We sell teaching and contest robots to schools, university labs and clubs from a catalogue. We want a modular robot fish: a swimming robot with a camera head, one beating tail fin and two tilting thrusters.

1. About 100 a year. It is a mid-priced product: cost matters, but leaks cost us more.
2. At most 600 mm long, 350 mm wide and 2.6 kg, so that a pupil can launch it by hand.
3. It swims untethered in pools and tanks, mostly just under the surface. It must be sealed to IP68 at 10 m.
4. It runs for one hour on a charge and reaches 0.4 m/s.
5. The tail beats 30° each way at 1.5 Hz, with swing left over for steering. The thrusters push forward, back, up and down.
6. At rest it floats upright and level, and can pitch its nose at least 10° up or down without thrust.
7. With everything off, it rises. Users trim it at the poolside in steps of 20 g or less.
8. It gets knocked and grabbed. The tail joint must take 2 N m, each thruster's tilt joint 0.75 N m, and a thruster body 100 N from above.
9. Propellers are guarded against walls and hands.
10. Pupils separate and rejoin the sections with hand tools, without handling wires.
11. Switching and charging need no opening of the hull. One switch stops every drive.
12. The head connects to our four-wire bus: 2.0 mm plug; ground black, supply red, CAN low white, CAN high yellow; 5 to 16 V.
13. The camera gives 720p, recorded under water and live at the surface.
14. A worn thruster motor can be changed without cutting a wire.

**Design reasoning**

## What 10 m and 2.6 kg decide

Ten metres of water is 0.1 MPa. The robot must weigh almost what it displaces, so the mass limit is also a volume limit.

The largest thing inside is a two-cell pack, 68 × 37 × 19 mm. Laid across the hull, its lower corners lie √(34² + 17²) = 38 mm from the axis. That sets a 78 mm bore, and with sockets and seals a 98 mm hull. A 110 mm hull adds 20 cm² of section over some 250 mm of dry length. That is 0.5 kg more ballast, and the limit is gone.

## Layout choices

| Question | Chosen | Alternative | Why it loses |
|---|---|---|---|
| Hull | Round modules, O-ring spigots | Flat-sided box | A 98 mm flat ABS panel 3 mm thick sees 0.5 × 0.1 × 98²/3² = 53 MPa, above its strength. The round wall sees 0.1 × 49/2.3 = 2 MPa at its thinnest sealed place |
| Thruster motor | Flooded, in the pod | Dry in the hull | Needs a 3,600 rpm seal, a drive shaft inside each tilting shaft and bevel gears in the pod |
| Tail servo | Sealed, in a flooded stern | Dry, with a push rod | The rod drags up to 26 mm of wet surface through a seal at each full swing |
| Pitch at rest | Sliding brass mass | Sliding the 100 g battery | The same moment needs 23 mm each way, so 83 mm of room. A module has 37.5 mm |
| Joining the electrics | Floating 14-way connectors | Loose leads | Pupils would handle wires at every joint |

From the nose there are five modules: camera head, thrusters, balance slide, battery, tail.

## Joints that pupils can open

Each spigot carries one 2 mm O-ring in an 88 mm socket. Four tabs with M2.5 screws hold each joint. One lower tab is 16 mm wide against 12 mm for the others, so head and modules go on one way only. Two notches take a blade for prising.

The plug floats 1 mm each way on two brass bushes, and the header's funnel draws it in. The head keeps our four-wire bus on a looped lead, which is plugged by hand.

## Tilting thrusters

Each pod sits on a hollow 8 mm stainless shaft, and the motor leads run through its 4 mm bore. The shaft turns, sealed by two O-rings, in an acetal cartridge screwed into the hull from outside. The leads are potted in the shaft's outer 16 mm.

- **100 N from above.** The lever from pod centre to cartridge face is 111 − 48 = 63 mm. 6,300 N mm on a 7.9/4 mm tube (45 mm³) gives 139 MPa, against about 205 MPa for 316.
- **Tilt torque.** The thrust line crosses the shaft's axis, so the servo works mainly against seals, inertia and water. It is rated at 0.4 N m and stalls at 0.8 N m. At 0.75 N m the 1:1 gears carry 750/11 = 68 N, about 41 MPa at the tooth root, against at least 120 MPa for the brass.
- **Stops.** A 4 mm pin in the gear's hub meets two ledges at 92°, just past the working 90°. At 0.75 N m its free 4.7 mm bend under 750/13.7 = 55 N, which gives 41 MPa.
- **Thrust.** At 0.028 N m and 3,600 rpm a motor gives 10.6 W. At half efficiency a 46 mm propeller makes about 4 N. Drag at 0.4 m/s is roughly 0.7 N. Should the guards halve the thrust and double the drag, two motors still give 4 N against 1.4 N.

The propellers are of opposite hands, so their torques cancel. A 79 mm ring surrounds each. Open in front it would let fingers in between the struts, so three hoops on the struts close it to gaps of 3.2 mm. The hoops leave about 22 cm² open, against 17 cm² for the propeller's disc, and a driver's way to the motor screws.

## Tail

The range is 55° each way: 30° for the beat and 25° for steering. At 1.5 Hz the fin peaks at 283°/s, and the servo runs free at 430°/s. That leaves 2 × (1 − 283/430) = 0.7 N m. Moving the water takes about 0.13 N m by estimate.

A parallel link on 16 mm cranks drives an upright pivot with a bush above and below, so the servo's spline doesn't carry the fin. At 2 N m the link carries 125 N with the tail straight and 2,000/(16 × cos 55°) = 218 N at full swing:

- link eye: 218/(2 × 2.2 × 2) = 25 MPa
- link bush: 218/(4.5 × 2) = 24 MPa
- pivot: about 83 MPa
- servo output bearings: specified for 250 N

Two webs and two cross ribs carry this force round the servo's window in the nylon frame.

## Float, trim and pitch

Estimates, to be tested in the pool: 2.3 kg, or 2.35 kg with leads, 2.39 kg displaced, and the centre of mass 3.6 mm below the centre of buoyancy.

The 0.19 kg slide moves 12 mm each way. It shifts the centre of mass by 0.19 × 12/2.35 = 1.0 mm, which is about 15° of pitch. A servo crank drives it through a cross slot, with a sprung arm that yields in a knock.

Six 14 g plates hang under the battery, with room for ten. They come off aft once the tail module is removed.

## Pieces

At 100 a year only the soft fin earns a mould, and the dome a forming plug.

| Pieces | Material | Process and what it asks |
|---|---|---|
| Shells, head collar | ABS | Turned, then milled; spigots and sockets done on the lathe |
| Rear bulkhead with dry can | ABS | Turned and milled from bar; tapped ports |
| Dome | Acrylic | Formed from sheet; flange and seal bore turned |
| Head ring | 6061 | Turned, anodised |
| Camera plate; mount | 5052; 6061 | Laser-cut; milled; they lead the camera's 2 W away |
| Camera bracket | PETG | Printed |
| Pods, cones, propellers, fairing, bands, carriers, cradles, board bracket and holder, tail frame, knuckle | PA12 | Powder printed; bearing bores reamed |
| Side and propeller shafts, pod hubs, tail pivot | 316 | Turned; side shafts and pivot ground |
| Guide rods | 303 | Turned, ground |
| Seal cartridges, pivot bushes | Acetal | Turned |
| Tilt gears | Brass on 6061 | Hobbed |
| Balance mass, trim weight; float bushes | Brass | Milled; turned |
| Link; trim plates | 316; 304 | Laser-cut |
| Link bushes | Phosphor bronze | Turned |
| Fin | Silicone | Moulded |
| Battery pad | Foam | Cut |
| Circuit boards | FR4 | Reflow soldered |

Servos, motors, speed controllers, camera and its converter, battery, connectors and port fittings are bought.

## Power and leads

With every motor stalled the drives draw 3.5 + 2 × 1.3 + 0.6 + 2 × 3 = 12.7 A, behind a 15 A fuse and a 20 A pack. The main switch works one transistor that cuts the drive supply. Logic has its own fuse. A diode keeps the wet charge socket dead, and a valve relieves the hull at 0.3 bar.

## Assembly and service

1. Pot the shaft leads and build the pods.
2. Fit cartridges, shafts, gears and servos in the thruster module.
3. Build head, balance and battery modules separately.
4. Screw switch, valve, socket, sensor and cable glands into the can; add tail frame, servo and linkage; plug the leads from the front; then fit the can to the rear shell and add fairing and fin.
5. Push the modules together, screw the tabs, draw a vacuum at the valve's test port, and trim in water.

A motor comes out forward after the cone, the propeller and four screws. Its sealed plug parts in front of the pod.

## Check against the brief

| Need | Verdict |
|---|---|
| 1. Cost | Not costed; to be worked out from makers' prices before release |
| 2. Size, mass | Size met: 506 × 301 mm of 600 × 350 mm. Mass not yet shown: 2.3 kg by estimate, 2.35 kg with leads, of 2.6 kg; to be worked out with grilles and fourth connector, then weighed |
| 3. 10 m | Wall stresses are low: 2 MPa in the round wall, and 0.5 × 0.1 × 53²/8² = 2 MPa in the can's flat deck; seals to be tested |
| 4. One hour, 0.4 m/s | To be tested. Logic takes 0.8 of 3.0 Ah, leaving 2.2 A on average for the drives |
| 5. Tail, thrust directions | Ranges met: tail 55°, tilt 90° each way, and the motors reverse to push back; beat rate to be tested |
| 6. Upright, 10° of pitch | About 15° by estimate; to be tested |
| 7. Rises, trim steps | About 1.4% (34 g) spare by estimate, to be tested; a third added plate would sink it; 14 g steps met |
| 8. Tail 2 N m | Metal parts hold by sums, the pivot at 83 of about 205 MPa; nylon frame and knuckle to be tested |
| 8. Tilt 0.75 N m | Gears and stop pins hold by sums; the ABS ledges that the pins meet and the set-screw grip on the shaft flats to be tested |
| 8. Pod 100 N | Shaft holds at 139 MPa; printed boss, cartridge and its seat in the hull to be tested |
| 9. Guarding | Met against walls at the sides, and by sizes for hands in front and between the struts, where no gap is wider than 3.2 mm; missed for hands from behind, and for the pool floor with the pods tilted, as the turning shaft end stands 7.5 mm beyond the ring. A grille that keeps a child's fingers off the blades must close the rear beyond the shaft end, and come off for motor changes. But the shaft end lies 50.5 mm from the tilt's axis and the hull's underside 49 mm, so such a grille strikes the floor that the robot lies on, as the ring already does by up to 9 mm. A shorter shaft and ring, or feet under the hull, are to be worked out with it; the hoops' stiffness under a pushing finger and the thrust that all guards cost are to be tested |
| 10. No wires | Met at three joints; missed at the head, which has one lead. A fourth floating connector must carry the bus across that joint, with our 2.0 mm plug behind it in the head; room for it has to be worked out |
| 11. Switch, charging | Met for charging and the drives: socket and switch stand in an open bay on the stern, and one transistor feeds all six drives. Not shown for the logic, whose 0.8 A would empty the pack in under four hours; the power board's circuit must let the same switch turn it off |
| 12. Bus | Plug and colours met; works at 7.4 V; the camera alone would stop at 12 V, so a step-up and step-down converter on the processor board gives it 9 V from any supply of 5 to 16 V; the lamps and processor board at 5 and 16 V to be tested |
| 13. Camera | 720p met, recorded on the camera's own card; surface Wi-Fi to be tested |
| 14. Motor change | Met: the 28 mm motor slides out of a 30.6 mm shroud, and its lead unplugs |

The main weakness is the short righting lever: 3.6 mm, where 5 mm would be comfortable. It rights with at most 2.35 × 9.81 × 0.0036 = 0.083 N m. If the propellers' torques add instead of cancelling, 0.056 N m heels the robot by about 42° unless the pods are tilted against it. The firmware, which is no part of this design, must do that, or ballast must move lower; this stays open until one of them is worked out. The tail and thrusters also depend on the seals of bought parts.

The model below doesn't yet have the rear grilles that need 9 calls for, nor the connector that need 10 calls for. Both hold up its release, and until need 9 is met no pupil may run it. The connector adds weight near the nose: as much must come off the brass trim weight there, which is cut back only for the converter's 1.4 g, and float, level and righting lever are then to be worked out again, grilles included.

design.py (build123d, millimetres) builds the pieces and their assembly, and ends with product, the parts list, where each made piece names the folder of its shop programs. Its other words: bodies: what moves as one, the first standing still; joins: how the copies of a body hold; joints: a tree, each at 0 in the pose drawn; stops: copies that meet at the end of a range; loops: pins that close a linkage; couples: gears, screws, belts and cables; cables: drawn only; order: each copy with the way it comes from, and how far; show: about six seconds of the product at work; along: threaded on before the wire is fixed; yearly: how many are made in a year; spec: the ratings, loads, sizes and flows of such a product; drives: what moves each axis; balances: it walks, flies, swims or balances. Part 1 of 4:

FILE: design.py
"""Modular robot fish: five modules (camera head, two tilting thrusters, balance slide, battery, tail fin) that plug together into one sealed hull."""
from math import acos, cos, pi, radians, sin, tan

from build123d import *


LOW = (Align.CENTER, Align.CENTER, Align.MIN)
HIGH = (Align.CENTER, Align.CENTER, Align.MAX)

# ---------------------------------------------------------------- hull
# Stations (_Y) run aft from the dome's tip; heights (_Z) count from the hull's axis.
HULL_R = 49
RING_Y, COLLAR_Y, PROPULSION_Y = 61, 73, 95
MODULE_PITCH, BAND_W = 43, 6
MIDDLE_YS = [136 + k * MODULE_PITCH for k in range(2)]
REAR_Y = MIDDLE_YS[-1] + MODULE_PITCH
STERN_Y = 244

# Module face: a spigot with a greased 2 mm O-ring, squeezed 17 %, in an 88 mm socket with a 15 degree lead-in
BORE_R, SOCKET_R, SPIGOT_L, FRONT_SPIGOT_L = 39, 44, 12, 18
SPIGOT_PLAY, GLAND_DEPTH, GLAND_W, GLAND_LAND, LEAD, LEAD_L = 0.1, 1.65, 2.7, 3, 0.6, 2.2
SHOULDER_Y = 14  # the floor of a middle shell's socket, which its carrier is screwed to
PRY_ANGLES = (90, 270)  # notches for a blade at each joint
BAND_SEAT_R = 46

# Each band has four legs, bonded with epoxy into the bare grooves of its own shell, and four tabs that are screwed to the next
STRIP_ANGLES = (45, 135, 225, 315)
STRIP_W, STRIP_FLOOR, GROOVE_PLAY = 12, 46.5, 0.4
KEYED_ANGLE, KEYED_W = 225, 16  # one lower strip is wider, so that head and modules go on one way only
STRIPS = [(a, KEYED_W if a == KEYED_ANGLE else STRIP_W) for a in STRIP_ANGLES]
TAB_L, HEAD_TAB_L, TAB_SCREW, HEAD_TAB_SCREW = 12.4, 10.5, 7, 5
REAR_GROOVE_L, GROOVE_CORNER = 13.5, 2.2
SLIT_W, SLIT_L, SLIT_FLOOR = 1.5, 9, 46  # blind, so that the seal's bore stays whole
KEY_L, KEY_W, KEY_FLOOR = 9, 3, 46.3
TAB_HEAD_R, TAB_HOLE_D, TAB_SINK_D = 48.9, 2.9, 5.6
INSERT25_D, INSERT25_DEPTH, INSERT3_D, INSERT3_DEPTH = 3.5, 5, 4, 6.5  # heat-set inserts M2.5 and M3
PILOT22, CLEAR22, PILOT29, CLEAR3, TAP_RUN_OUT = 1.7, 2.4, 2.3, 3.4, 2

# ---------------------------------------------------------------- head
DOME_R, DOME_WALL, DOME_END_Y = 45.5, 3.2, 66.5
DOME_DRAFT = 2.6  # the skirt widens so that it leaves its mould
DOME_SEAT_R, DOME_FLANGE_R, DOME_FLANGE_T, DOME_SEAL_L = 46.2, 47.3, 2.6, 10.5  # the ring's lip clamps the flange on the collar's shoulder
RING_PLAY, RING_GAP, RING_THREAD_D, RING_THREAD_PITCH, RING_RUN_OUT = 0.15, 0.2, 96, 1, 1.6  # the ring screws on the collar, and stops short of its step
RING_NOTCH_W, RING_NOTCH_L, RING_NOTCH_DEPTH = 3, 2.5, 2
NOSE_L, NOSE_LAND, NOSE_BORE_R, COLLAR_WEB = 16.5, 2, 35, 3  # the nose's O-ring stays in the dome's straight bore even with the ring four turns loose
THREAD_FROM, RELIEF_W, RELIEF_R = DOME_END_Y - COLLAR_Y, 1.6, RING_THREAD_D / 2 - 0.8
PLATE_R, PLATE_T, PLATE_SCREW_R = 42, 1.5, 38.5
PLATE_Y = COLLAR_Y - NOSE_L - PLATE_T
PLATE_SLOT, PLATE_SLOT_Z = (14, 5), 31
PLATE_PILOT_DEPTH = 6
CHEEK_X, CHEEK_T, CHEEK_W, BRACKET_L, BRACKET_PILOT = 17, 5, 7, 24.5, 1.9
BRACKET_SCREWS = [(s * (CHEEK_X + CHEEK_T / 2), z) for s in (1, -1) for z in (22, -11)]
CAMERA_Z, CAMERA_W, CAMERA_HOLES = 2, 28, 22
CAMERA_SCREWS = [(s * CAMERA_HOLES / 2, t * CAMERA_HOLES / 2) for s in (1, -1) for t in (1, -1)]
MOUNT_L, MOUNT_SLOT_W, MOUNT_FLOOR, MOUNT_CORNER = 16, 16, 4, 5.5  # leads the camera's 2 W into the plate, through heat paste
SHELF_Z, SHELF_DEPTH, LAMP_Y, LAMP_HOLE_X = 23, 5.5, -16.5, 14
TAIL_RELIEF = (7, 5, 3)  # under the lamp board, for its socket's pins and their solder
PROCESSOR_R, PROCESSOR_TOP, PROCESSOR_BOTTOM, STANDOFF_L, STANDOFF_D = 33, 27, -14, 6, 4.2
PROCESSOR_HOLES = [(27, 7), (0, -9.5), (-27, 7)]
TRIM_R, TRIM_X, TRIM_TOP, TRIM_L, TRIM_THREAD_L = 34.5, 29, -16, 15.8, 8  # levels the robot in water
TRIM_SCREWS = [(10, -24), (-10, -24)]

# ---------------------------------------------------------------- side shafts and their drive
SHAFT_Y, POD_X = 106.5, 111
SHAFT_D, SHAFT_PLAY, SHAFT_BORE, SHAFT_IN_X, SHAFT_OUT_X, SHAFT_FLAT = 8, 0.1, 4, 16.5, 83.5, 3
GEAR_BORE, GEAR_SEAT_PLAY, SHAFT_CONE_L = 7, 0.05, 1.8  # the gear's seat and its flat pass clear through the seals, which then ride up a 15 degree cone
POTTING_L, CORE_SPREAD, PHASE_D = 16, 1, 1.4  # silicone cores with 0.33 mm2 of copper
RIB_W, RIB_BORE_R, WINDOW_X, WINDOW_Z, WINDOW_CORNER = 19, 23, 29, 27, 14
SPOTFACE_X, SPOTFACE_D, SEAT_D, SEAT_LEAD = 47.5, 17, 15, 0.5  # for the screwed-in seal cartridge
CARTRIDGE_X, CARTRIDGE_SEAT_L, CARTRIDGE_PLAY, CARTRIDGE_THREAD, CARTRIDGE_PITCH = 48, 12.5, 0.06, 12, 1
CARTRIDGE_L, CARTRIDGE_RELIEF, CARTRIDGE_SLOT = CARTRIDGE_X - WINDOW_X, 1.5, (1.5, 1.2)
SHAFT_CORD, SHAFT_GROOVE_D, SHAFT_GROOVE_W, SHAFT_GROOVE_ZS = 1.5, 10.4, 2, (5.5, 8.7)  # two rings with grease between them, squeezed 17 %
SEAT_GROOVE_D, SEAT_GROOVE_Z = 12.6, 2.5
THRUST_D, THRUST_T, THRUST_X = 10, 1.5, CARTRIDGE_X + 0.1  # the shaft's collar takes the push from outside
TILT_RANGE, TILT_STOP, STOP_PIN_D, STOP_PIN_L, STOP_PIN_TIP = 90, 92, 4, 10, 13.7  # a pin in the gear's hub meets two ledges in the window
STOP_PIN_HOLE_D = STOP_PIN_D - 0.02  # an H7 reamer under size: the m6 pin is 0.012 to 0.032 tight, over more than half its length
LEDGE_X, LEDGE_Z, LEDGE_CORNER, LEDGE_WINDOW_Z, LEDGE_WINDOW_CORNER = 23.5, 11.5, 4.2, 26, 8.5
LEDGE_Y = STOP_PIN_TIP * cos(radians(TILT_STOP)) - STOP_PIN_D / 2 * sin(radians(TILT_STOP))  # from the shaft
GEAR_MODULE, GEAR_TEETH, GEAR_FACE, BACKLASH = 1, 22, 5, 0.1  # 1:1
GEAR_CENTRES = GEAR_MODULE * GEAR_TEETH
GEAR_TIP_R = GEAR_MODULE * (GEAR_TEETH + 2) / 2
GEAR_HUB_D, GEAR_HUB_L, GEAR_HUB_CHAMFER = 18, 6.5, 0.6
GEAR_X = WINDOW_X - 0.2 - GEAR_HUB_L - GEAR_FACE
GEAR_SET_Z = GEAR_FACE + GEAR_HUB_L / 2
HORN_PILOT_D, HORN_SCREW_R, GEAR_HOLE_D = 6, 6, 2.2
CRADLE_T, CRADLE_FOOT_X, CRADLE_FOOT_Z = 4.5, 14.5, 28.5
CRADLE_SCREWS = [(s * 10.5, t * 33) for s in (1, -1) for t in (1, -1)]  # through the rib, for both cradles
GUARD_T, GUARD_X, GUARD_Z, TROUGH_Z = 1.5, (14.5, 23), 15, 20.5  # each cradle shuts its gears off from the leads
ESC, ESC_X, ESC_Y, ESC_PLUG_D, ESC_PLUG_L = (8, 11, 22), -22.7, -10.5, 6, 5  # on the cradle; the motor's plug passes through gear and cartridge
HOOK_X, HOOK_Z, HOOK_W = -19, -22, 4.8  # holds the motor's lead
BRACKET_FEET, BRACKET_T, ARCH_R, ARCH_LEG_X = [(32, 17), (-32, 17)], 3, 35.5, 28.8  # the propulsion board's bracket
FLANGE_D, FLANGE_T, FLANGE_PCD, FLANGE_HOLE_D, HUB_D, HUB_L, HUB_SET_Z = 24, 2.5, 19, 2.7, 14, 11.5, 7

# ---------------------------------------------------------------- pods, about the point where shaft and propeller axis meet
POD_R, POD_WALL, POD_FRONT, POD_BACK, POD_CORNER = 27, 2.5, -27.5, 18.5, 8.5
POD_BOSS_X, POD_BOSS_D, POD_BOSS_BLEND = 30.5, 26, 1.5
POD_SEAM_ANGLE, POD_SEAM_R, POD_SEAM_ARC = 20, 0.3, 320  # body and back are printed in one, so the seam on their shoulder is a groove
POD_VENTS, POD_VENT_D = (-20, -9, 7), 2.2
POD_SCREW_Y, POD_SCREW_R = -21.5, 25.5
CONE_R, CONE_L, CONE_RIM, CONE_BLEND = 19, 15, 1.5, 6
GUARD_R, GUARD_WALL, GUARD_FRONT, GUARD_W = 39.5, 2, 30, 13
HOOP_D, HOOPS = 2.4, [(27, 19.6), (30.4, 24), (33.7, 28.4)]  # radius and place; on the struts they leave gaps of 3.2 mm for fingers
STRUT_D, STRUT_ANGLES = 4.4, (60, 150, 240, 330)
MOTOR_SEAT, MOTOR_WALL, WELL_R, MOTOR_SHAFT_D = 2.5, 3, 13, 3
SHROUD_R, SHROUD_WALL, SHROUD_FRONT, SHROUD_SLOT_W = 15.3, 1.2, -23.5, 7  # keeps the slack leads off the motor's bell; its slot faces the shaft
SLACK_R, SLACK_FRONT, SLACK_BACK = 20.5, -21, 12  # the leads lie round the shroud, long enough to be plugged 40 mm in front of the pod
MOTOR_PLUG_D, MOTOR_PLUG_L, MOTOR_PLUG_Y, MOTOR_PLUG_ANGLE = 6, 22, -15.5, 74  # sealed; either half passes the pod's boss
CLIP_W, CLIP_L, CLIP_END, CLIP_GRIP, CLIP_SLOT_W = 9, 12, 1.5, 0.4, 3.6  # holds that plug by its rubber body
MOTOR_SCREWS = [(8 * cos(radians(a)), 8 * sin(radians(a))) for a in (45, 225)] + [(9.5 * cos(radians(a)), 9.5 * sin(radians(a))) for a in (135, 315)]  # the 16 x 19 face of a 28 mm motor
ADAPTER_Y, ADAPTER_D, ADAPTER_L, ADAPTER_BORE_L, ADAPTER_SET_Z, ADAPTER_SET_D = 4, 8.5, 31, 11, 5, 2.5
ADAPTER_NECK_D, ADAPTER_NECK_Z = 6.5, 15
PROP_R, PROP_HUB_D, PROP_HUB_L, PROP_PITCH, PROP_SEAT_D, PROP_FLAT, PROP_THREAD_L = 23, 10, 10, 42, 4, 1.5, 6.5
PROP_Y = ADAPTER_Y + ADAPTER_L
PROP_BLADE = [(3.5, 8, 2.2), (8, 11, 1.9), (13, 14, 1.6), (18, 13.5, 1.4), (21.5, 9, 1.3), (PROP_R, 4, 1.2)]  # radius, chord, thickness

# ---------------------------------------------------------------- stern, from STERN_Y
STERN_SKIN = [(49, 0), (48.6, 21), (47.3, 46), (45.3, 71), (42.7, 96), (40, 116)]
STERN_L, STERN_WALL, STERN_MOUTH_R = 126, 2.4, 34.3
BAY_X, BAY_L, BAY_LEDGE_Z, HATCH_X, HATCH_L = 20, 84, 36.3, 14, 77
STERN_ROOF_Z = 34.5  # the flooded room is roofed flat, level with the hatch's lower edge, so that it traps no air
STERN_SCREW_Y, STERN_SCREW_R, STERN_PILOT_DEPTH, STERN_SCREW_ANGLES = 5.5, 47.6, 6.5, (60, 120, 240, 300)
BULKHEAD_R, BULKHEAD_T, BULKHEAD_SPIGOT, BULKHEAD_BORE_R = 46.3, 9, 10, 34.5
BULKHEAD_SCREW_R = 43
CAN_R, CAN_L, CAN_END, DECK_Z, DECK_T = 39.5, 70, 9, 30, 8  # the dry can under the bay
CAN_STEP_Y, CAN_ROOM_R, CAN_CORNER = 5, BULKHEAD_BORE_R - 0.2, 11  # from here on its room is flat under the deck
VENT_Y, SWITCH_Y, SOCKET_Y = 21, 39, 56
BUNG_AT, BUNG_HOLE_D, BUNG_HOLE_DEPTH = (9.5, 49.5), 5.5, 5  # the charge socket's rubber bung is parked beside it in a blind hole
PORT_D, SWITCH_D, PORT_PITCH = 8, 12, 1  # tapped ports, M8x1 and M12x1
END_PORTS = {"servo": (-20, -22.3), "lamp": (-13, 17), "sensor": (20, -22.3)}  # a spanner swings on each with the tail frame in place
STATUS_Y, STATUS_D = 115, 8
LED_D, LED_FLOOR, LED_SEAT_L = 6, 25, 6  # the lamp stands on the tail frame under the green lens, so the fairing comes off without a lead

# ---------------------------------------------------------------- tail
PIVOT_Y, TAIL_POSE, TAIL_SWING = 382, 52, 55
LINK_L, LINK_W, LINK_EYE_D, LINK_T, LINK_HOLE_D = 45, 6, 9, 2, 4.6  # a parallel link from servo arm to knuckle
LINK_SKEW, TAIL_CRANK, TAIL_LINK_Z = 9, 16, 15
TAIL_SERVO_X, TAIL_SERVO_Y = -LINK_L * sin(radians(LINK_SKEW)), PIVOT_Y - LINK_L * cos(radians(LINK_SKEW))
BUSH_D, BUSH_L, BUSH_FLANGE_D, BUSH_FLANGE_T, BUSH_BORE = 4.5, 2.3, 6.5, 0.6, 3.1
FRAME_Y, FRAME_PAD_T, FRAME_PAD_R, SERVO_BOSS_L = STERN_Y + CAN_L, 4, 4, 8
FRAME_SCREWS = [(s * 27, z) for s in (1, -1) for z in (8, -8)]
FRAME_X, FRAME_DECK_T, WINDOW_PLAY, LEAD_NOTCH = 34, 4.5, 0.3, (6, 3.4)  # the notch passes the servo's lead
WEB_T, WEB_TOP, WEB_BOTTOM, WEB_END_Z, WEB_TAPER_L, CROSS_RIB_T, CROSS_RIB_Z = 3, 15, -12, 6, 14, 3, -16  # two webs and two cross ribs take the link's force round the servo
TRANSOM_Y, TRANSOM_T, TRANSOM_R = 366, 3.5, 34
LUG_R, LUG_Z, LUG_TOP = 11, 22.4, 33.5
PIVOT_D, PIVOT_PLAY, PIVOT_L, PIVOT_FLAT = 6, 0.15, 60, 2.5
PIVOT_BUSH_D, PIVOT_BUSH_L, PIVOT_FLANGE_D, PIVOT_FLANGE_T = 8.5, 7, 11, 1
KNUCKLE_R, KNUCKLE_Z, KNUCKLE_NECK_R, KNUCKLE_SET_Z = 10, 21, 5.2, -6
LEVER_W, LEVER_T = 10, 9
FORK_L, FORK_W, TONGUE_Y, FORK_GAP = 28, 14, 12, 6
TONGUE_T, SPACER_D = FORK_GAP + 0.6, 5  # the fork squeezes the fin's tongue until it meets two spacers
FIN_SCREWS = [(20, 11), (20, -11)]
FIN_EDGE = [(FORK_L, 21.2), (46, 25.5), (63, 33), (78, 39.5), (94, 42.5), (107, 41), (116, 37)]  # from the pivot, half height
FIN_L = 124
FIN_SECTIONS = [(FORK_L, 14, 25), (50, 11, 31), (70, 7.5, 41), (95, 4.6, 50), (FIN_L + 1, 2.2, 56)]  # from the pivot, thickness, half height of the lens

# ---------------------------------------------------------------- inside the modules, from a module's shoulder
# Each module ends in an upright board with the face header, and begins with a floating plug that meets the header ahead as the shells are pushed together
BOARD_T, BOARD_R, BOARD_BOTTOM, BOARD_HOLE_D, BOARD_Y = 1.6, 36.5, 5, 2.4, 7.5  # BOARD_Y: behind the module's rear face
BOARD_HOLES, BOARD_NOTCHES, BOARD_NOTCH_R, POST_D, POST_L = [(30.5, 9.5), (-30.5, 9.5)], [(20, 27), (-20, 27)], 5.5, 5, 7
FACE_X, FACE_Z, FACE_PITCH, FACE_COLUMNS, FACE_PAD_Z = 12, 11, 2, 7, 19  # two rows of contacts at 2.0 mm pitch
FACE_HEADER, FACE_NOSE, FACE_BODY, FACE_FLANGE = (18, 8, 7), (15, 5, 5.3), (16, 6, 3), (38, 9, 1.5)
FACE_GAP, FACE_FLOAT, FACE_SCREW_X, FACE_SEAT_W, FACE_SEAT_T = 0.8, 1, 14.5, 35, 5
FLOAT_BUSH_D, FLOAT_BUSH_L, FLOAT_FLANGE_D, FLOAT_FLANGE_T = 4, FACE_FLANGE[2] + 0.2, 8, 0.5  # the screws clamp two bushes, and leave the plug free under their flanges
FACE_SEAT_Y = BOARD_Y + BOARD_T + FACE_HEADER[2] + FACE_GAP + FACE_FLANGE[2]
CARRIER_R, CARRIER_Y, CARRIER_L, CARRIER_WALL, CARRIER_DECK_Z = 38.7, 6, 42.5, 2.5, 2
CARRIER_TOP, CARRIER_END = CARRIER_DECK_Z + CARRIER_WALL, CARRIER_Y + CARRIER_L
ROOM_Y, ROOM_L, ROOM_MIDDLE = CARRIER_Y + CARRIER_WALL, CARRIER_L - 2 * CARRIER_WALL, CARRIER_Y + CARRIER_L / 2
EARS, EAR_T, EAR_H, EAR_PILOT_DEPTH = [(41.2, 5), (-41.2, 5)], 3, 6, 7.5
SUNK3_D = 6.72  # ISO 10642 M3

# Balance slide: the servo's crank pin runs in a cross slot of the mass; the frame's walls stop it half a millimetre past its travel
ROD_D, ROD_PLAY, ROD_THREAD_L = 5, 0.08, 7
RODS = [(-20, -15), (20, -15)]
MASS_R, MASS_X, MASS_TOP, MASS_L, MASS_TRAVEL = 37.5, 36, -5, 12.5, 12
YOKE_W, YOKE_DEPTH, YOKE_OFFSET = 5.6, 3.2, 1.5
BALANCE_CRANK, SAVER_D, BALANCE_SERVO_X, BALANCE_SERVO_TOP = 13.5, 12, -12, 0.5
BALANCE_SERVO_Y = ROOM_MIDDLE + YOKE_OFFSET

# Battery module: the pack lies across the hull, over a stack of trim plates
BATTERY, PAD, PAD_SQUEEZE, TRAY_FLOOR_X = (68, 37, 19), (50, 30, 4), 1.2, 30
BATTERY_Z = CARRIER_DECK_Z - BATTERY[2]
TRAY_FLOOR_Z = BATTERY_Z - PAD[2] + PAD_SQUEEZE
BATTERY_SLOT_END, BATTERY_SLOT_W, BATTERY_LIP, BATTERY_LIP_Y, BATTERY_LIP_W = (-26, 22.5), 8, 0.7, 37, 9
TRIM_PLATE_TOP = TRAY_FLOOR_Z - CARRIER_WALL - 0.3
TRIM_PLATE_T, TRIM_PLATES, TRIM_STUDS, TRIM_STUD_L = 3, 6, [(12, -28), (-12, -28)], 40  # up to ten plates of 14 g, as the pool test asks
STUD_BOSS_D, STUD_POCKET_FLATS, STUD_POCKET_L, STUD_WEB, STUD_RECESS_D, STUD_RECESS_L = 12.4, 5.7, 2.2, 2, 10, 2  # each stud's head is keyed in a hexagon, and drawn in by a thin nut with a box spanner
STUD_HEAD_Y = CARRIER_Y + STUD_POCKET_L
TRIM_SEAT_Y = STUD_HEAD_Y + STUD_WEB + STUD_RECESS_L

# Tail board, upright in the can's mouth with its sockets toward the hand
TAIL_BOARD_Y, TAIL_BOARD_R, TAIL_BOARD_TOP, TAIL_BOARD_STEP, TAIL_PAD_Z = 261, 33, 12, (-3, 3), 6
TAIL_BOARD_HOLES, HOLDER_SCREWS, HOLDER_LEG_X, HOLDER_ARCH_Z = [(28, -2), (-28, -2)], [(10, 26), (-10, 26)], 25, 20
LAMP_BOARD, BATTERY_PIN_D = (33, 13), 1.8

# Plugs: pins, pitch, depth and mated height (JST PH, Molex Nano-Fit, Amass XT30); and where their sockets stand on each board
PLUGS = {"PH2": (2, 2, 4.5, 8), "PH3": (3, 2, 4.5, 8), "PH4": (4, 2, 4.5, 8), "NF3": (3, 2.5, 6.3, 15), "XT2": (2, 5, 5.2, 17)}
MODULE_SOCKETS = {"servo 1": ("PH3", 10.2, 19), "servo 2": ("PH3", 1, 19), "head": ("PH4", 20.5, 19), "drive 1": ("NF3", 6, 28), "drive 2": ("NF3", -6, 28)}
POWER_SOCKETS = {"battery": ("XT2", 20, 11), "thermistor": ("PH2", 22, 18)}
UNDERSIDE = ("battery", "thermistor")  # these face the pack
TAIL_SOCKETS = {"servo": ("NF3", -20, -13), "lamp": ("PH2", -10.5, -13), "switch": ("PH2", -2.5, -13), "charge": ("PH2", 5.5, -13), "sensor": ("PH4", 15.5, -13)}
PROCESSOR_SOCKETS = {"bus": ("PH4", -18.5, 19), "camera": ("PH4", 4, 21), "lamp": ("PH2", -5.5, 21)}
LAMP_SOCKETS = {"in": ("PH2", 0, 3)}
ANTENNA_AT, PIN_ROW = (19, 22), 0.55  # a JST header has its pins this far off its middle
CONVERTER, CONVERTER_AT = (13, 15, 4), (10, 6)  # on the processor board; feeds the camera

# Servo cases: length, width, height, output from the near end, lug depth and thickness, hole spacing along and across, hole
TAIL_SERVO = dict(length=40, width=20, height=38, nose=10, lug=7.5, lug_t=2.5, holes=48, across=(5, -5), hole=3.6)
TILT_SERVO = dict(length=35, width=15, height=29, nose=7.5, lug=6.5, lug_t=2.5, holes=41, across=(0,), hole=2.6)  # mini size
BALANCE_SERVO = dict(length=23, width=12, height=24, nose=6, lug=4, lug_t=2, holes=28.5, across=(0,), hole=2.4)  # micro size
HORN_TOP = 5
TILT_SERVO_X = GEAR_X - HORN_TOP


# ================================================================ shared sketches and places
def section(points, plane=Plane.XY):
    """A closed outline; as (radius, place along the axis) it is half the section of a round piece."""
    with BuildSketch(plane) as sketch:
        Polygon(*points, align=None)
    return sketch.sketch


def radial(angle, r, y):
    """A place round the Y axis, its z pointing outward; the angle runs from the top toward port."""
    return Rot(0, angle, 0) * Pos(0, y, r)


def facing(origin, z, x=None):
    return Plane(origin, x_dir=x or ((0, 1, 0) if z[0] else (1, 0, 0)), z_dir=z).location


def aft(x, y, z):
    return facing((x, y, z), (0, 1, 0))


def fore(x, y, z):
    return facing((x, y, z), (0, -1, 0))


def across(y):
    """The plane square to the hull at y: its x is to port, its y is up, and it faces forward."""
    return Plane.XZ.offset(-y)


def around(r, angles=STRIP_ANGLES):
    return [(r * sin(radians(a)), r * cos(radians(a))) for a in angles]


def drill(places, d, depth):
    """Holes that run from each place against its z."""
    with Locations(*places):
        Cylinder(d / 2, depth, align=HIGH, mode=Mode.SUBTRACT)


def tapped_m3(place, depth):
    """A blind M3 hole, drilled deeper than its thread."""
    drill([place], 3, depth)
    drill([place], 2.5, depth + TAP_RUN_OUT)


def segment(r, x, top, y):
    """The lowest part of a circle, so that a weight follows the bore."""
    with BuildSketch(across(y)) as sketch:
        Circle(r)
        with Locations((0, top - r / 2)):
            Rectangle(2 * x, r, mode=Mode.INTERSECT)
    return sketch.sketch


def spigot(socket_r, length, land=GLAND_LAND):
    """Outline of a spigot that points forward from y = 0, from its tip to the end of its O-ring groove."""
    r, floor = socket_r - SPIGOT_PLAY, socket_r - GLAND_DEPTH
    return [(r - LEAD, -length), (r, -length + LEAD), (r, -length + land), (floor, -length + land), (floor, -length + land + GLAND_W), (r, -length + land + GLAND_W)]


def shell_outside(length, nose, banded=True):
    end = [(HULL_R, length - BAND_W), (BAND_SEAT_R, length - BAND_W), (BAND_SEAT_R, length)] if banded else [(HULL_R, length)]
    return spigot(SOCKET_R, nose) + [(SOCKET_R - SPIGOT_PLAY, 0), (HULL_R, 0)] + end


def socket(length, depth, slope):
    """Inside outline from the rear face forward: lead-in, socket, and its floor down to the bore."""
    return [(SOCKET_R + LEAD, length), (SOCKET_R, length - LEAD_L), (SOCKET_R, length - depth), (BORE_R, length - depth - slope)]


def strip_sections(y):
    """The four strips, seen along the hull."""
    with BuildSketch(across(y)) as strips:
        for angle, width in STRIPS:
            with Locations(Rot(0, 0, 90 - angle) * Pos(STRIP_FLOOR + 2, 0)):
                Rectangle(4, width)
    return strips.sketch


def strip_grooves(length, screw_y):
    for angle, width in STRIPS:
        with Locations(radial(angle, STRIP_FLOOR, length / 2)):
            Box(width + GROOVE_PLAY, length, HULL_R - STRIP_FLOOR + 1, align=LOW, mode=Mode.SUBTRACT)
    drill([radial(a, STRIP_FLOOR, screw_y) for a in STRIP_ANGLES], INSERT25_D, INSERT25_DEPTH)


def notches(angles, y):
    """Short slots across an edge of the skin: for a band's key, or for a blade."""
    with BuildSketch(*[Plane(radial(a, KEY_FLOOR, y)) for a in angles]) as notch:
        SlotOverall(KEY_L, KEY_W)
    return notch.sketch


def cut_notches(angles, y):
    for face in notches(angles, y).faces():
        extrude(face, HULL_R - KEY_FLOOR + 1, mode=Mode.SUBTRACT)


def board_posts(holes, y, length):
    """Posts that end at y, with pilots for a board's screws."""
    ends = [aft(x, y, z) for x, z in holes]
    with Locations(*ends):
        Cylinder(POST_D / 2, length, align=HIGH)
    drill(ends, PILOT22, POST_L - 1)


def countersunk_m3(places):
    drill(places, CLEAR3, CARRIER_WALL)
    with Locations(*places):
        Cone(0, SUNK3_D / 2, SUNK3_D / 2, align=HIGH, mode=Mode.SUBTRACT)


def tab_screw_holes(y):
    drill([radial(a, HULL_R, y) for a in STRIP_ANGLES], TAB_HOLE_D, HULL_R - SOCKET_R)
    with Locations(*[radial(a, TAB_HEAD_R - TAB_SINK_D / 2, y) for a in STRIP_ANGLES]):
        Cone(0, TAB_SINK_D / 2 + 0.5, TAB_SINK_D / 2 + 0.5, align=LOW, mode=Mode.SUBTRACT)


# ================================================================ head
DOME_SKIRT = DOME_END_Y - DOME_R
DOME_FLANGE_Y = DOME_SKIRT - DOME_FLANGE_T
DOME_SEAL = [(SOCKET_R + LEAD, DOME_SKIRT), (SOCKET_R, DOME_SKIRT - LEAD_L), (SOCKET_R, DOME_SKIRT - DOME_SEAL_L), (SOCKET_R - 2, DOME_SKIRT - DOME_SEAL_L - 2)]


def dome_outline(r, skirt):
    """Half the section of a hemisphere with a drafted skirt."""
    with BuildSketch() as outline:
        with BuildLine():
            arc = CenterArc((0, 0), r, -90, 90 - DOME_DRAFT)
            rim = arc @ 1 + arc % 1 * ((skirt - (arc @ 1).Y) / cos(radians(DOME_DRAFT)))
            Polyline(arc @ 1, rim, (0, skirt), arc @ 0)
        make_face()
    return outline.sketch


def make_dome():
    """Origin at the centre of the sphere; it points along -Y."""
    with BuildPart() as dome:
        revolve(dome_outline(DOME_R, DOME_SKIRT), Axis.Y)
        with Locations(aft(0, DOME_SKIRT, 0)):
            Cylinder(DOME_SEAT_R, DOME_END_Y, align=HIGH, mode=Mode.INTERSECT)
            Cylinder(DOME_FLANGE_R, DOME_FLANGE_T, align=HIGH)
        revolve(dome_outline(DOME_R - DOME_WALL, DOME_SKIRT), Axis.Y, mode=Mode.SUBTRACT)
        revolve(section(DOME_SEAL + [(SOCKET_R - 2, DOME_SKIRT)]), Axis.Y, mode=Mode.SUBTRACT)
    return dome.part


RING_L, RING_LIP_L = COLLAR_Y - RING_GAP - RING_Y, DOME_END_Y - DOME_FLANGE_T - RING_Y
RING_THREAD_Y, RING_CORE_R, RING_LIP_R = RING_LIP_L + RING_RUN_OUT, DOME_FLANGE_R + RING_PLAY, DOME_SEAT_R + RING_PLAY
RING_OUTSIDE = [(HULL_R - 1.2, 0), (HULL_R, 3.5), (HULL_R, RING_L)]
RING_LIP = [(RING_CORE_R, RING_LIP_L), (RING_LIP_R + 0.2, RING_LIP_L), (RING_LIP_R, RING_LIP_L - 0.2), (RING_LIP_R, 0)]


def make_head_ring():
    """A union nut: it goes on over the dome, and its lip draws the dome's flange against the collar."""
    thread = RING_THREAD_D / 2
    with BuildPart() as ring:
        revolve(section(RING_OUTSIDE + [(thread, RING_L), (thread, RING_THREAD_Y), (RING_CORE_R, RING_THREAD_Y)] + RING_LIP), Axis.Y)
        with BuildSketch(Plane.XY.offset(HULL_R)):  # index notch
            with Locations((0, RING_L)):
                SlotOverall(2 * RING_NOTCH_L, RING_NOTCH_W, rotation=90)
        extrude(amount=-RING_NOTCH_DEPTH, mode=Mode.SUBTRACT)
    return ring.part


COLLAR_L = PROPULSION_Y - COLLAR_Y
COLLAR_OUTSIDE = spigot(SOCKET_R, NOSE_L, NOSE_LAND) + [
    (SOCKET_R - SPIGOT_PLAY, THREAD_FROM), (RING_THREAD_D / 2 - 0.7, THREAD_FROM), (RING_THREAD_D / 2, THREAD_FROM + 0.7),
    (RING_THREAD_D / 2, -RELIEF_W), (RELIEF_R, -RELIEF_W), (RELIEF_R, 0), (HULL_R, 0), (HULL_R, COLLAR_L + HEAD_TAB_L)]
COLLAR_INSIDE = [(SOCKET_R + LEAD, COLLAR_L + HEAD_TAB_L), (SOCKET_R + LEAD, COLLAR_L), (SOCKET_R, COLLAR_L - LEAD_L),
                 (SOCKET_R, COLLAR_WEB), (NOSE_BORE_R, COLLAR_WEB), (NOSE_BORE_R, -NOSE_L)]


def make_head_collar():
    with BuildPart() as collar:
        revolve(section(COLLAR_OUTSIDE + COLLAR_INSIDE), Axis.Y)
        with BuildSketch(across(COLLAR_L)) as rim:
            Circle(HULL_R + 1)
        extrude(rim.sketch - strip_sections(COLLAR_L), HEAD_TAB_L, dir=(0, 1, 0), mode=Mode.SUBTRACT)  # four tabs stay
        for angle, width in STRIPS:
            with BuildSketch(Plane(radial(angle, HULL_R, COLLAR_L))) as slits:
                with GridLocations(width + SLIT_W, 1, 2, 1):
                    SlotOverall(2 * SLIT_L, SLIT_W, rotation=90)
            extrude(slits.sketch, SLIT_FLOOR - HULL_R, mode=Mode.SUBTRACT)
        tab_screw_holes(COLLAR_L + HEAD_TAB_SCREW)
        drill([fore(x, -NOSE_L, z) for x, z in around(PLATE_SCREW_R)], PILOT22, PLATE_PILOT_DEPTH)
    return collar.part


def make_camera_plate():
    """Flat, its underside toward the dome."""
    with BuildPart() as plate:
        with BuildSketch():
            Circle(PLATE_R)
            with Locations(*around(PLATE_SCREW_R), *BRACKET_SCREWS, *[(x, CAMERA_Z + z) for x, z in CAMERA_SCREWS]):
                Circle(CLEAR22 / 2, mode=Mode.SUBTRACT)
            with Locations(*PROCESSOR_HOLES):
                Circle(STANDOFF_D / 2, mode=Mode.SUBTRACT)
            with Locations(*TRIM_SCREWS):
                Circle(CLEAR3 / 2, mode=Mode.SUBTRACT)
            with Locations((0, PLATE_SLOT_Z)):
                SlotOverall(*PLATE_SLOT, mode=Mode.SUBTRACT)
        extrude(amount=PLATE_T)
    return plate.part


def make_trim_weight():
    with BuildPart() as weight:
        extrude(segment(TRIM_R, TRIM_X, TRIM_TOP, TRIM_L), TRIM_L)
        for x, z in TRIM_SCREWS:
            tapped_m3(fore(x, 0, z), TRIM_THREAD_L)
    return weight.part


def make_camera_mount():
    """A channel between plate and camera, open on top for the camera's lead; z = 0 is the plate."""
    with BuildPart() as mount:
        with BuildSketch():
            Rectangle(CAMERA_W, CAMERA_W)
            with Locations((0, CAMERA_W / 2)):
                RectangleRounded(MOUNT_SLOT_W, 2 * (CAMERA_W - MOUNT_FLOOR), MOUNT_CORNER, mode=Mode.SUBTRACT)
        extrude(amount=MOUNT_L)
        drill([Pos(x, y, MOUNT_L) for x, y in CAMERA_SCREWS], CLEAR22, MOUNT_L)
    return mount.part


def make_camera_bracket():
    """Two clear cheeks, with a shelf for the lamp board that stands clear of the camera; y = 0 is the plate."""
    front, back = CHEEK_W - BRACKET_L, 2 * CHEEK_W - BRACKET_L
    with BuildPart() as bracket:
        with BuildSketch(Plane.YZ.offset(CHEEK_X)) as cheek:
            Polygon((0, 27), (-BRACKET_L, 27), (-BRACKET_L, 19), (front, 12), (front, -15), (0, -15), (0, -7), (back, -7), (back, 17), (0, 17), align=None)
            fillet([v for v in cheek.vertices() if v.X < -1], 2.5)
        extrude(amount=CHEEK_T)
        mirror(about=Plane.YZ)
        with Locations((0, LAMP_Y, SHELF_Z)):
            Box(2 * CHEEK_X, 14, SHELF_DEPTH, align=HIGH)
        drill([aft(x, 0, z) for x, z in BRACKET_SCREWS], BRACKET_PILOT, 6)
        drill([Pos(s * LAMP_HOLE_X, LAMP_Y, SHELF_Z) for s in (1, -1)], BRACKET_PILOT, SHELF_DEPTH)
        with Locations((0, LAMP_Y + LAMP_SOCKETS["in"][2] + PIN_ROW, SHELF_Z)):
            Box(*TAIL_RELIEF, align=HIGH, mode=Mode.SUBTRACT)
    return bracket.part


# ================================================================ hull modules
PROPULSION_L = MIDDLE_YS[0] - PROPULSION_Y
RIB_FROM, RIB_TO = SHAFT_Y - PROPULSION_Y - RIB_W / 2, SHAFT_Y - PROPULSION_Y + RIB_W / 2
PROPULSION_OUTSIDE = shell_outside(PROPULSION_L, FRONT_SPIGOT_L)
PROPULSION_INSIDE = socket(PROPULSION_L, SPIGOT_L + 1, SOCKET_R - BORE_R) + [(BORE_R, RIB_TO), (RIB_BORE_R, RIB_TO), (RIB_BORE_R, RIB_FROM), (BORE_R, RIB_FROM), (BORE_R, -FRONT_SPIGOT_L)]
CARTRIDGE_FLOOR_X = CARTRIDGE_X - CARTRIDGE_SEAT_L


def make_propulsion_shell():
    """The module that bears both side shafts, in a rib with a window; four ledges in it stop the pods' tilt."""
    shaft = SHAFT_Y - PROPULSION_Y
    with BuildPart() as shell:
        revolve(section(PROPULSION_OUTSIDE + PROPULSION_INSIDE), Axis.Y)
        with BuildSketch(across(RIB_TO)):
            RectangleRounded(2 * WINDOW_X, 2 * WINDOW_Z, WINDOW_CORNER)
        extrude(amount=RIB_W / 2 - LEDGE_Y, mode=Mode.SUBTRACT)
        with BuildSketch(across(RIB_TO)):
            RectangleRounded(2 * LEDGE_X, 2 * LEDGE_WINDOW_Z, LEDGE_WINDOW_CORNER)
            RectangleRounded(2 * WINDOW_X, 2 * LEDGE_Z, LEDGE_CORNER)
        extrude(amount=RIB_W, mode=Mode.SUBTRACT)
        strip_grooves(PROPULSION_L - BAND_W, HEAD_TAB_SCREW)
        cut_notches([0], PROPULSION_L - BAND_W)
        cut_notches(PRY_ANGLES, 0)
        sides = [radial(a, HULL_R, shaft) for a in (90, 270)]
        drill(sides, SPOTFACE_D, HULL_R - SPOTFACE_X)
        drill(sides, SEAT_D, HULL_R - CARTRIDGE_FLOOR_X)
        drill(sides, CARTRIDGE_THREAD, HULL_R - WINDOW_X + 1)
        with Locations(*[radial(a, SPOTFACE_X, shaft) for a in (90, 270)]):
            Cone(SEAT_D / 2, SEAT_D / 2 + SEAT_LEAD, SEAT_LEAD / tan(radians(30)), align=HIGH, mode=Mode.SUBTRACT)
        drill([aft(x, RIB_TO, z) for x, z in CRADLE_SCREWS], PILOT29, RIB_W)
        drill([aft(x, RIB_TO, z) for x, z in BRACKET_FEET], PILOT29, EAR_PILOT_DEPTH)
    return shell.part


MIDDLE_OUTSIDE = shell_outside(MODULE_PITCH, SPIGOT_L)
MIDDLE_INSIDE = socket(MODULE_PITCH, MODULE_PITCH - SHOULDER_Y, 0) + [(BORE_R, -SPIGOT_L + LEAD), (BORE_R + LEAD, -SPIGOT_L)]


def make_middle_shell():
    """The shell of the balance module and of the battery module."""
    with BuildPart() as shell:
        revolve(section(MIDDLE_OUTSIDE + MIDDLE_INSIDE), Axis.Y)
        strip_grooves(MODULE_PITCH - BAND_W, TAB_SCREW)
        cut_notches([0], MODULE_PITCH - BAND_W)
        cut_notches(PRY_ANGLES, 0)
        drill([aft(x, SHOULDER_Y, z) for x, z in EARS], PILOT22, EAR_PILOT_DEPTH)
    return shell.part


REAR_L = STERN_Y - REAR_Y
REAR_OUTSIDE = shell_outside(REAR_L, SPIGOT_L, banded=False)
REAR_INSIDE = [(BORE_R + LEAD, REAR_L), (BORE_R, REAR_L - LEAD_L), (BORE_R, -SPIGOT_L + LEAD), (BORE_R + LEAD, -SPIGOT_L)]


def make_rear_shell():
    with BuildPart() as shell:
        revolve(section(REAR_OUTSIDE + REAR_INSIDE), Axis.Y)
        for angle, width in STRIPS:
            with BuildSketch(Plane(radial(angle, STRIP_FLOOR, 0))):
                RectangleRounded(width + GROOVE_PLAY, 2 * REAR_GROOVE_L, GROOVE_CORNER)
            extrude(amount=3, mode=Mode.SUBTRACT)
        cut_notches(PRY_ANGLES, 0)
        drill([radial(a, STRIP_FLOOR, TAB_SCREW) for a in STRIP_ANGLES], INSERT25_D, INSERT25_DEPTH)
        drill([aft(x, REAR_L, z) for x, z in around(BULKHEAD_SCREW_R)], INSERT3_D, INSERT3_DEPTH)
    return shell.part


def make_band():
    """The black coupling ring of a module; y = 0 is the joint behind it."""
    leg = PROPULSION_L - HEAD_TAB_L - 0.2
    with BuildPart() as band:
        extrude(strip_sections(TAB_L), TAB_L + leg)
        with Locations(aft(0, 0, 0)):
            Cylinder(HULL_R, 2 * PROPULSION_L, mode=Mode.INTERSECT)
        chamfer([e for e in band.edges().filter_by(GeomType.LINE) if e.center().Y > TAB_L - 0.01 and e.length < 3], 0.8)
        with BuildSketch(across(0)):
            Circle(HULL_R)
            Circle(BAND_SEAT_R + 0.15, mode=Mode.SUBTRACT)
        extrude(amount=BAND_W)
        with BuildSketch(Plane.XY.offset(STRIP_FLOOR)):  # the key that clocks it
            with Locations((0, -BAND_W)):
                SlotOverall(KEY_L - 0.4, KEY_W - 0.4)
        extrude(amount=2.3)
        tab_screw_holes(TAB_SCREW)
    return band.part


# ================================================================ tilt drive; round pieces lie along Z
def gear_outline():
    """Involute spur teeth of 20 degrees, the first one on +X."""
    pitch = GEAR_CENTRES / 2
    base, root = pitch * cos(radians(20)), pitch - 1.25 * GEAR_MODULE
    involute = lambda r: tan(acos(base / r)) - acos(base / r)
    half = lambda r: (pi * GEAR_MODULE / 2 - BACKLASH) / (2 * pitch) + involute(pitch) - involute(max(r, base))
    point = lambda r, a: (r * cos(a), r * sin(a))
    flank = [base + (GEAR_TIP_R - base) * k / 4 for k in range(5)]
    step = 2 * pi / GEAR_TEETH
    with BuildSketch() as teeth:
        with BuildLine():
            for a in (k * step for k in range(GEAR_TEETH)):
                Line(point(root, a - half(root)), point(base, a - half(base)))
                Spline(*[point(r, a - half(r)) for r in flank])
                ThreePointArc(point(GEAR_TIP_R, a - half(GEAR_TIP_R)), point(GEAR_TIP_R, a), point(GEAR_TIP_R, a + half(GEAR_TIP_R)))
                Spline(*[point(r, a + half(r)) for r in flank[::-1]])
                Line(point(base, a + half(base)), point(root, a + half(root)))
                ThreePointArc(point(root, a + half(root)), point(root, a + step / 2), point(root, a + step - half(root)))
        make_face()
    return teeth.sketch


def bore_with_lead(d, length, lead=0.3):
    revolve(section([(0, 0), (d / 2 + lead, 0), (d / 2, lead), (d / 2, length - lead), (d / 2 + lead, length), (0, length)], Plane.XZ), Axis.Z, mode=Mode.SUBTRACT)


def make_shaft_gear():
    with BuildPart() as gear:
        extrude(gear_outline(), GEAR_FACE)
        Cylinder(GEAR_HUB_D / 2, GEAR_FACE + GEAR_HUB_L, align=LOW)
        chamfer(gear.edges().group_by(Axis.Z)[-1], GEAR_HUB_CHAMFER)
        bore_with_lead(GEAR_BORE, GEAR_FACE + GEAR_HUB_L)
        drill([facing((GEAR_HUB_D / 2, 0, GEAR_SET_Z), (1, 0, 0))], 3, GEAR_HUB_D / 2)
        drill([facing((-GEAR_HUB_D / 2, 0, GEAR_SET_Z), (-1, 0, 0))], STOP_PIN_HOLE_D, GEAR_HUB_D / 2)
    return gear.part


def make_servo_gear():
    with BuildPart() as gear:
        extrude(gear_outline().rotate(Axis.Z, 180 / GEAR_TEETH), GEAR_FACE)
        bore_with_lead(HORN_PILOT_D, GEAR_FACE)
        drill([Pos(s * HORN_SCREW_R, 0, GEAR_FACE) for s in (1, -1)], GEAR_HOLE_D, GEAR_FACE)
    return gear.part


SHAFT_L = SHAFT_OUT_X - SHAFT_IN_X
THRUST_FROM, THRUST_TO = THRUST_X - SHAFT_IN_X, THRUST_X - SHAFT_IN_X + THRUST_T
SHAFT_FLATS, SHAFT_FLAT_L = (GEAR_X + GEAR_SET_Z - SHAFT_IN_X, POD_X - POD_BOSS_X - HUB_SET_Z - SHAFT_IN_X), 4
GEAR_SEAT_R, GEAR_SEAT_L = (GEAR_BORE - GEAR_SEAT_PLAY) / 2, GEAR_X + GEAR_FACE + GEAR_HUB_L - SHAFT_IN_X


def make_side_shaft():
    """Hollow for the motor's leads; z = 0 is the end inside the hull."""
    r = (SHAFT_D - SHAFT_PLAY) / 2
    with BuildPart() as shaft:
        revolve(section([(SHAFT_BORE / 2, 0), (GEAR_SEAT_R - 0.4, 0), (GEAR_SEAT_R, 1), (GEAR_SEAT_R, GEAR_SEAT_L), (r, GEAR_SEAT_L + SHAFT_CONE_L),
                         (r, THRUST_FROM), (THRUST_D / 2, THRUST_FROM), (THRUST_D / 2, THRUST_TO),
                         (r, THRUST_TO), (r, SHAFT_L - 0.4), (r - 0.4, SHAFT_L), (SHAFT_BORE / 2, SHAFT_L)], Plane.XZ), Axis.Z)
        with Locations(*[(SHAFT_FLAT + 1, 0, z) for z in SHAFT_FLATS]):
            Box(2, SHAFT_D, SHAFT_FLAT_L, mode=Mode.SUBTRACT)
    return shaft.part


CARTRIDGE_R, CARTRIDGE_RELIEF_R = (SEAT_D - CARTRIDGE_PLAY) / 2, CARTRIDGE_THREAD / 2 - 0.7
CARTRIDGE_NOSE = [(CARTRIDGE_THREAD / 2 - 0.7, CARTRIDGE_L), (CARTRIDGE_THREAD / 2, CARTRIDGE_L - 0.7), (CARTRIDGE_THREAD / 2, CARTRIDGE_SEAT_L),
                  (CARTRIDGE_R - 0.3, CARTRIDGE_SEAT_L), (CARTRIDGE_R, CARTRIDGE_SEAT_L - 0.3)]


def make_seal_cartridge():
    """Bearing and seals of a side shaft in one; it unscrews by the slot in its outer face, z = 0."""
    with BuildPart() as cartridge:
        revolve(section([(0, CARTRIDGE_L), *CARTRIDGE_NOSE, (CARTRIDGE_R, 0), (0, 0)], Plane.XZ), Axis.Z)
        bore_with_lead(SHAFT_D, CARTRIDGE_L)
        for inner, outer, z, width in [(SEAT_GROOVE_D / 2, SEAT_D, SEAT_GROOVE_Z, SHAFT_GROOVE_W), (CARTRIDGE_RELIEF_R, SEAT_D, CARTRIDGE_SEAT_L, CARTRIDGE_RELIEF),
                                       *[(0, SHAFT_GROOVE_D / 2, z, SHAFT_GROOVE_W) for z in SHAFT_GROOVE_ZS]]:
            revolve(section([(inner, z), (outer, z), (outer, z + width), (inner, z + width)], Plane.XZ), Axis.Z, mode=Mode.SUBTRACT)
        Box(SEAT_D, *CARTRIDGE_SLOT, align=LOW, mode=Mode.SUBTRACT)
    return cartridge.part


def make_potting():
    """A plug of resin in the shaft's outer end. In its middle each core of the pigtail is stripped and soldered solid, so no sheath or strands lead water in."""
    with BuildPart() as resin:
        Cylinder(SHAFT_BORE / 2 - 0.02, POTTING_L, align=LOW)
        with PolarLocations(CORE_SPREAD, 3):
            Cylinder(PHASE_D / 2, POTTING_L, align=LOW, mode=Mode.SUBTRACT)
    return resin.part


HUB_OUTSIDE = [(FLANGE_D / 2, 0), (FLANGE_D / 2, FLANGE_T - 0.3), (FLANGE_D / 2 - 0.3, FLANGE_T), (HUB_D / 2, FLANGE_T), (HUB_D / 2, HUB_L - 0.5), (HUB_D / 2 - 0.5, HUB_L)]


def make_pod_hub():
    with BuildPart() as hub:
        revolve(section([(0, 0), *HUB_OUTSIDE, (0, HUB_L)], Plane.XZ), Axis.Z)
        bore_with_lead(SHAFT_D, HUB_L)
        drill([Pos(x, y, FLANGE_T) for x, y in around(FLANGE_PCD / 2)], FLANGE_HOLE_D, FLANGE_T)
        drill([facing((HUB_D / 2, 0, HUB_SET_Z), (1, 0, 0))], 3, HUB_D / 2)
    return hub.part


def servo_holes(servo):
    middle = servo["nose"] - servo["length"] / 2
    return [(middle + s * servo["holes"] / 2, y) for s in (1, -1) for y in servo["across"]]

def make_servo_cradle():
    """A bar across the rib's window, on two feet, with two posts for a tilt servo, a guard round its gears and a wall for a speed controller; y = 0 is the rib's front face."""
    seat = TILT_SERVO_X - TILT_SERVO["lug"] - TILT_SERVO["lug_t"]
    servo_y = RIB_W / 2 - GEAR_CENTRES
    reach = -servo_y + 6
    with BuildPart() as cradle:
        with BuildSketch(across(0)):
            with Locations((seat - 8.5, 0)):
                Rectangle(17, 2 * BORE_R)
            with Locations((0, CRADLE_FOOT_Z + 6), (0, -CRADLE_FOOT_Z - 6)):
                Rectangle(2 * CRADLE_FOOT_X, 12)
            Circle(BORE_R - 0.3, mode=Mode.INTERSECT)
            with Locations(*CRADLE_SCREWS):
                Circle(CLEAR3 / 2, mode=Mode.SUBTRACT)
        extrude(amount=CRADLE_T)
        for (z, _), way in zip(servo_holes(TILT_SERVO), (1, -1)):
            with Locations((seat - 4, -reach / 2, z + way * 0.5)):
                Box(8, reach, 6.4)
            drill([facing((seat, servo_y, z), (1, 0, 0))], PILOT22, 8)
        inner, outer = GUARD_X
        with BuildSketch(across(RIB_W - 0.5)):  # a channel round the shaft's gear, and on it a trough for the leads that pass
            Polygon((inner, -GUARD_Z), (outer, -GUARD_Z), (outer, GUARD_T - GUARD_Z), (inner + GUARD_T, GUARD_T - GUARD_Z), (inner + GUARD_T, GUARD_Z - GUARD_T),
                    (outer, GUARD_Z - GUARD_T), (outer, TROUGH_Z), (outer - GUARD_T, TROUGH_Z), (outer - GUARD_T, GUARD_Z), (inner, GUARD_Z), align=None)
        extrude(amount=RIB_W + CRADLE_T - 1)
        with BuildSketch(Plane.YZ.offset(inner)):  # the motor's lead leaves the shaft here
            SlotCenterPoint((RIB_W, 0), (RIB_W / 2, 0), ESC_PLUG_D + 1)
        extrude(amount=GUARD_T, mode=Mode.SUBTRACT)
        with BuildSketch(Plane.XY.offset(GUARD_Z)):  # a roof over the servo and its gear
            Polygon((seat - 14, 0), (seat - 14, -reach), (inner - 3, -reach), (inner, servo_y - GEAR_TIP_R + 0.5), (outer, servo_y - GEAR_TIP_R + 0.5), (outer, 0), align=None)
        extrude(amount=GUARD_T, dir=(0, 0, -1))
        wall = ESC_X + ESC[0] / 2
        with BuildSketch(across(GUARD_T - CRADLE_T)):  # shuts the other side's gear off, and ends in a hook
            Polygon((seat - 16, HOOK_Z - 5), (seat - 16, ESC[2] / 2), (-outer, ESC[2] / 2), (-outer, HOOK_Z - 5), align=None)
            with Locations((HOOK_X, HOOK_Z - 5)):
                SlotCenterToCenter(10, HOOK_W, rotation=90, mode=Mode.SUBTRACT)
        extrude(amount=GUARD_T)
        with Locations((wall + GUARD_T / 2, (ESC_Y - ESC[1] / 2 - CRADLE_T) / 2, 0)):
            Box(GUARD_T, ESC[1] / 2 - ESC_Y - CRADLE_T, ESC[2])
    return cradle.part


BOARD_BRACKET_L = PROPULSION_L - RIB_TO + BOARD_Y


def make_board_bracket():
    """Two posts from the rib to the propulsion board, and an arch that keeps the leads off the next module's spigot; y = 0 is the rib's rear face."""
    with BuildPart() as bracket:
        with BuildSketch(across(BOARD_BRACKET_L - 3)):
            Circle(CARRIER_R - 0.2)
            Circle(ARCH_R, mode=Mode.SUBTRACT)
            with Locations((0, CARRIER_R)):
                Rectangle(2 * ARCH_LEG_X, 2 * (CARRIER_R - 20), mode=Mode.INTERSECT)
            for x, z in BOARD_HOLES:
                with Locations((x / abs(x) * (ARCH_LEG_X - BRACKET_T / 2), z + 7)):
                    Rectangle(BRACKET_T, 16)
        extrude(amount=BRACKET_T)
        with BuildSketch(across(BRACKET_T)):
            for post, foot in zip(BOARD_HOLES, BRACKET_FEET):
                SlotCenterPoint((Vector(post) + Vector(foot)) / 2, foot, POST_D + 0.6)
            Circle(CARRIER_R, mode=Mode.INTERSECT)
            with Locations(*BRACKET_FEET):
                Circle(CLEAR3 / 2 - 0.15, mode=Mode.SUBTRACT)
        extrude(amount=BRACKET_T)
        board_posts(BOARD_HOLES, BOARD_BRACKET_L, BOARD_BRACKET_L)
    return bracket.part
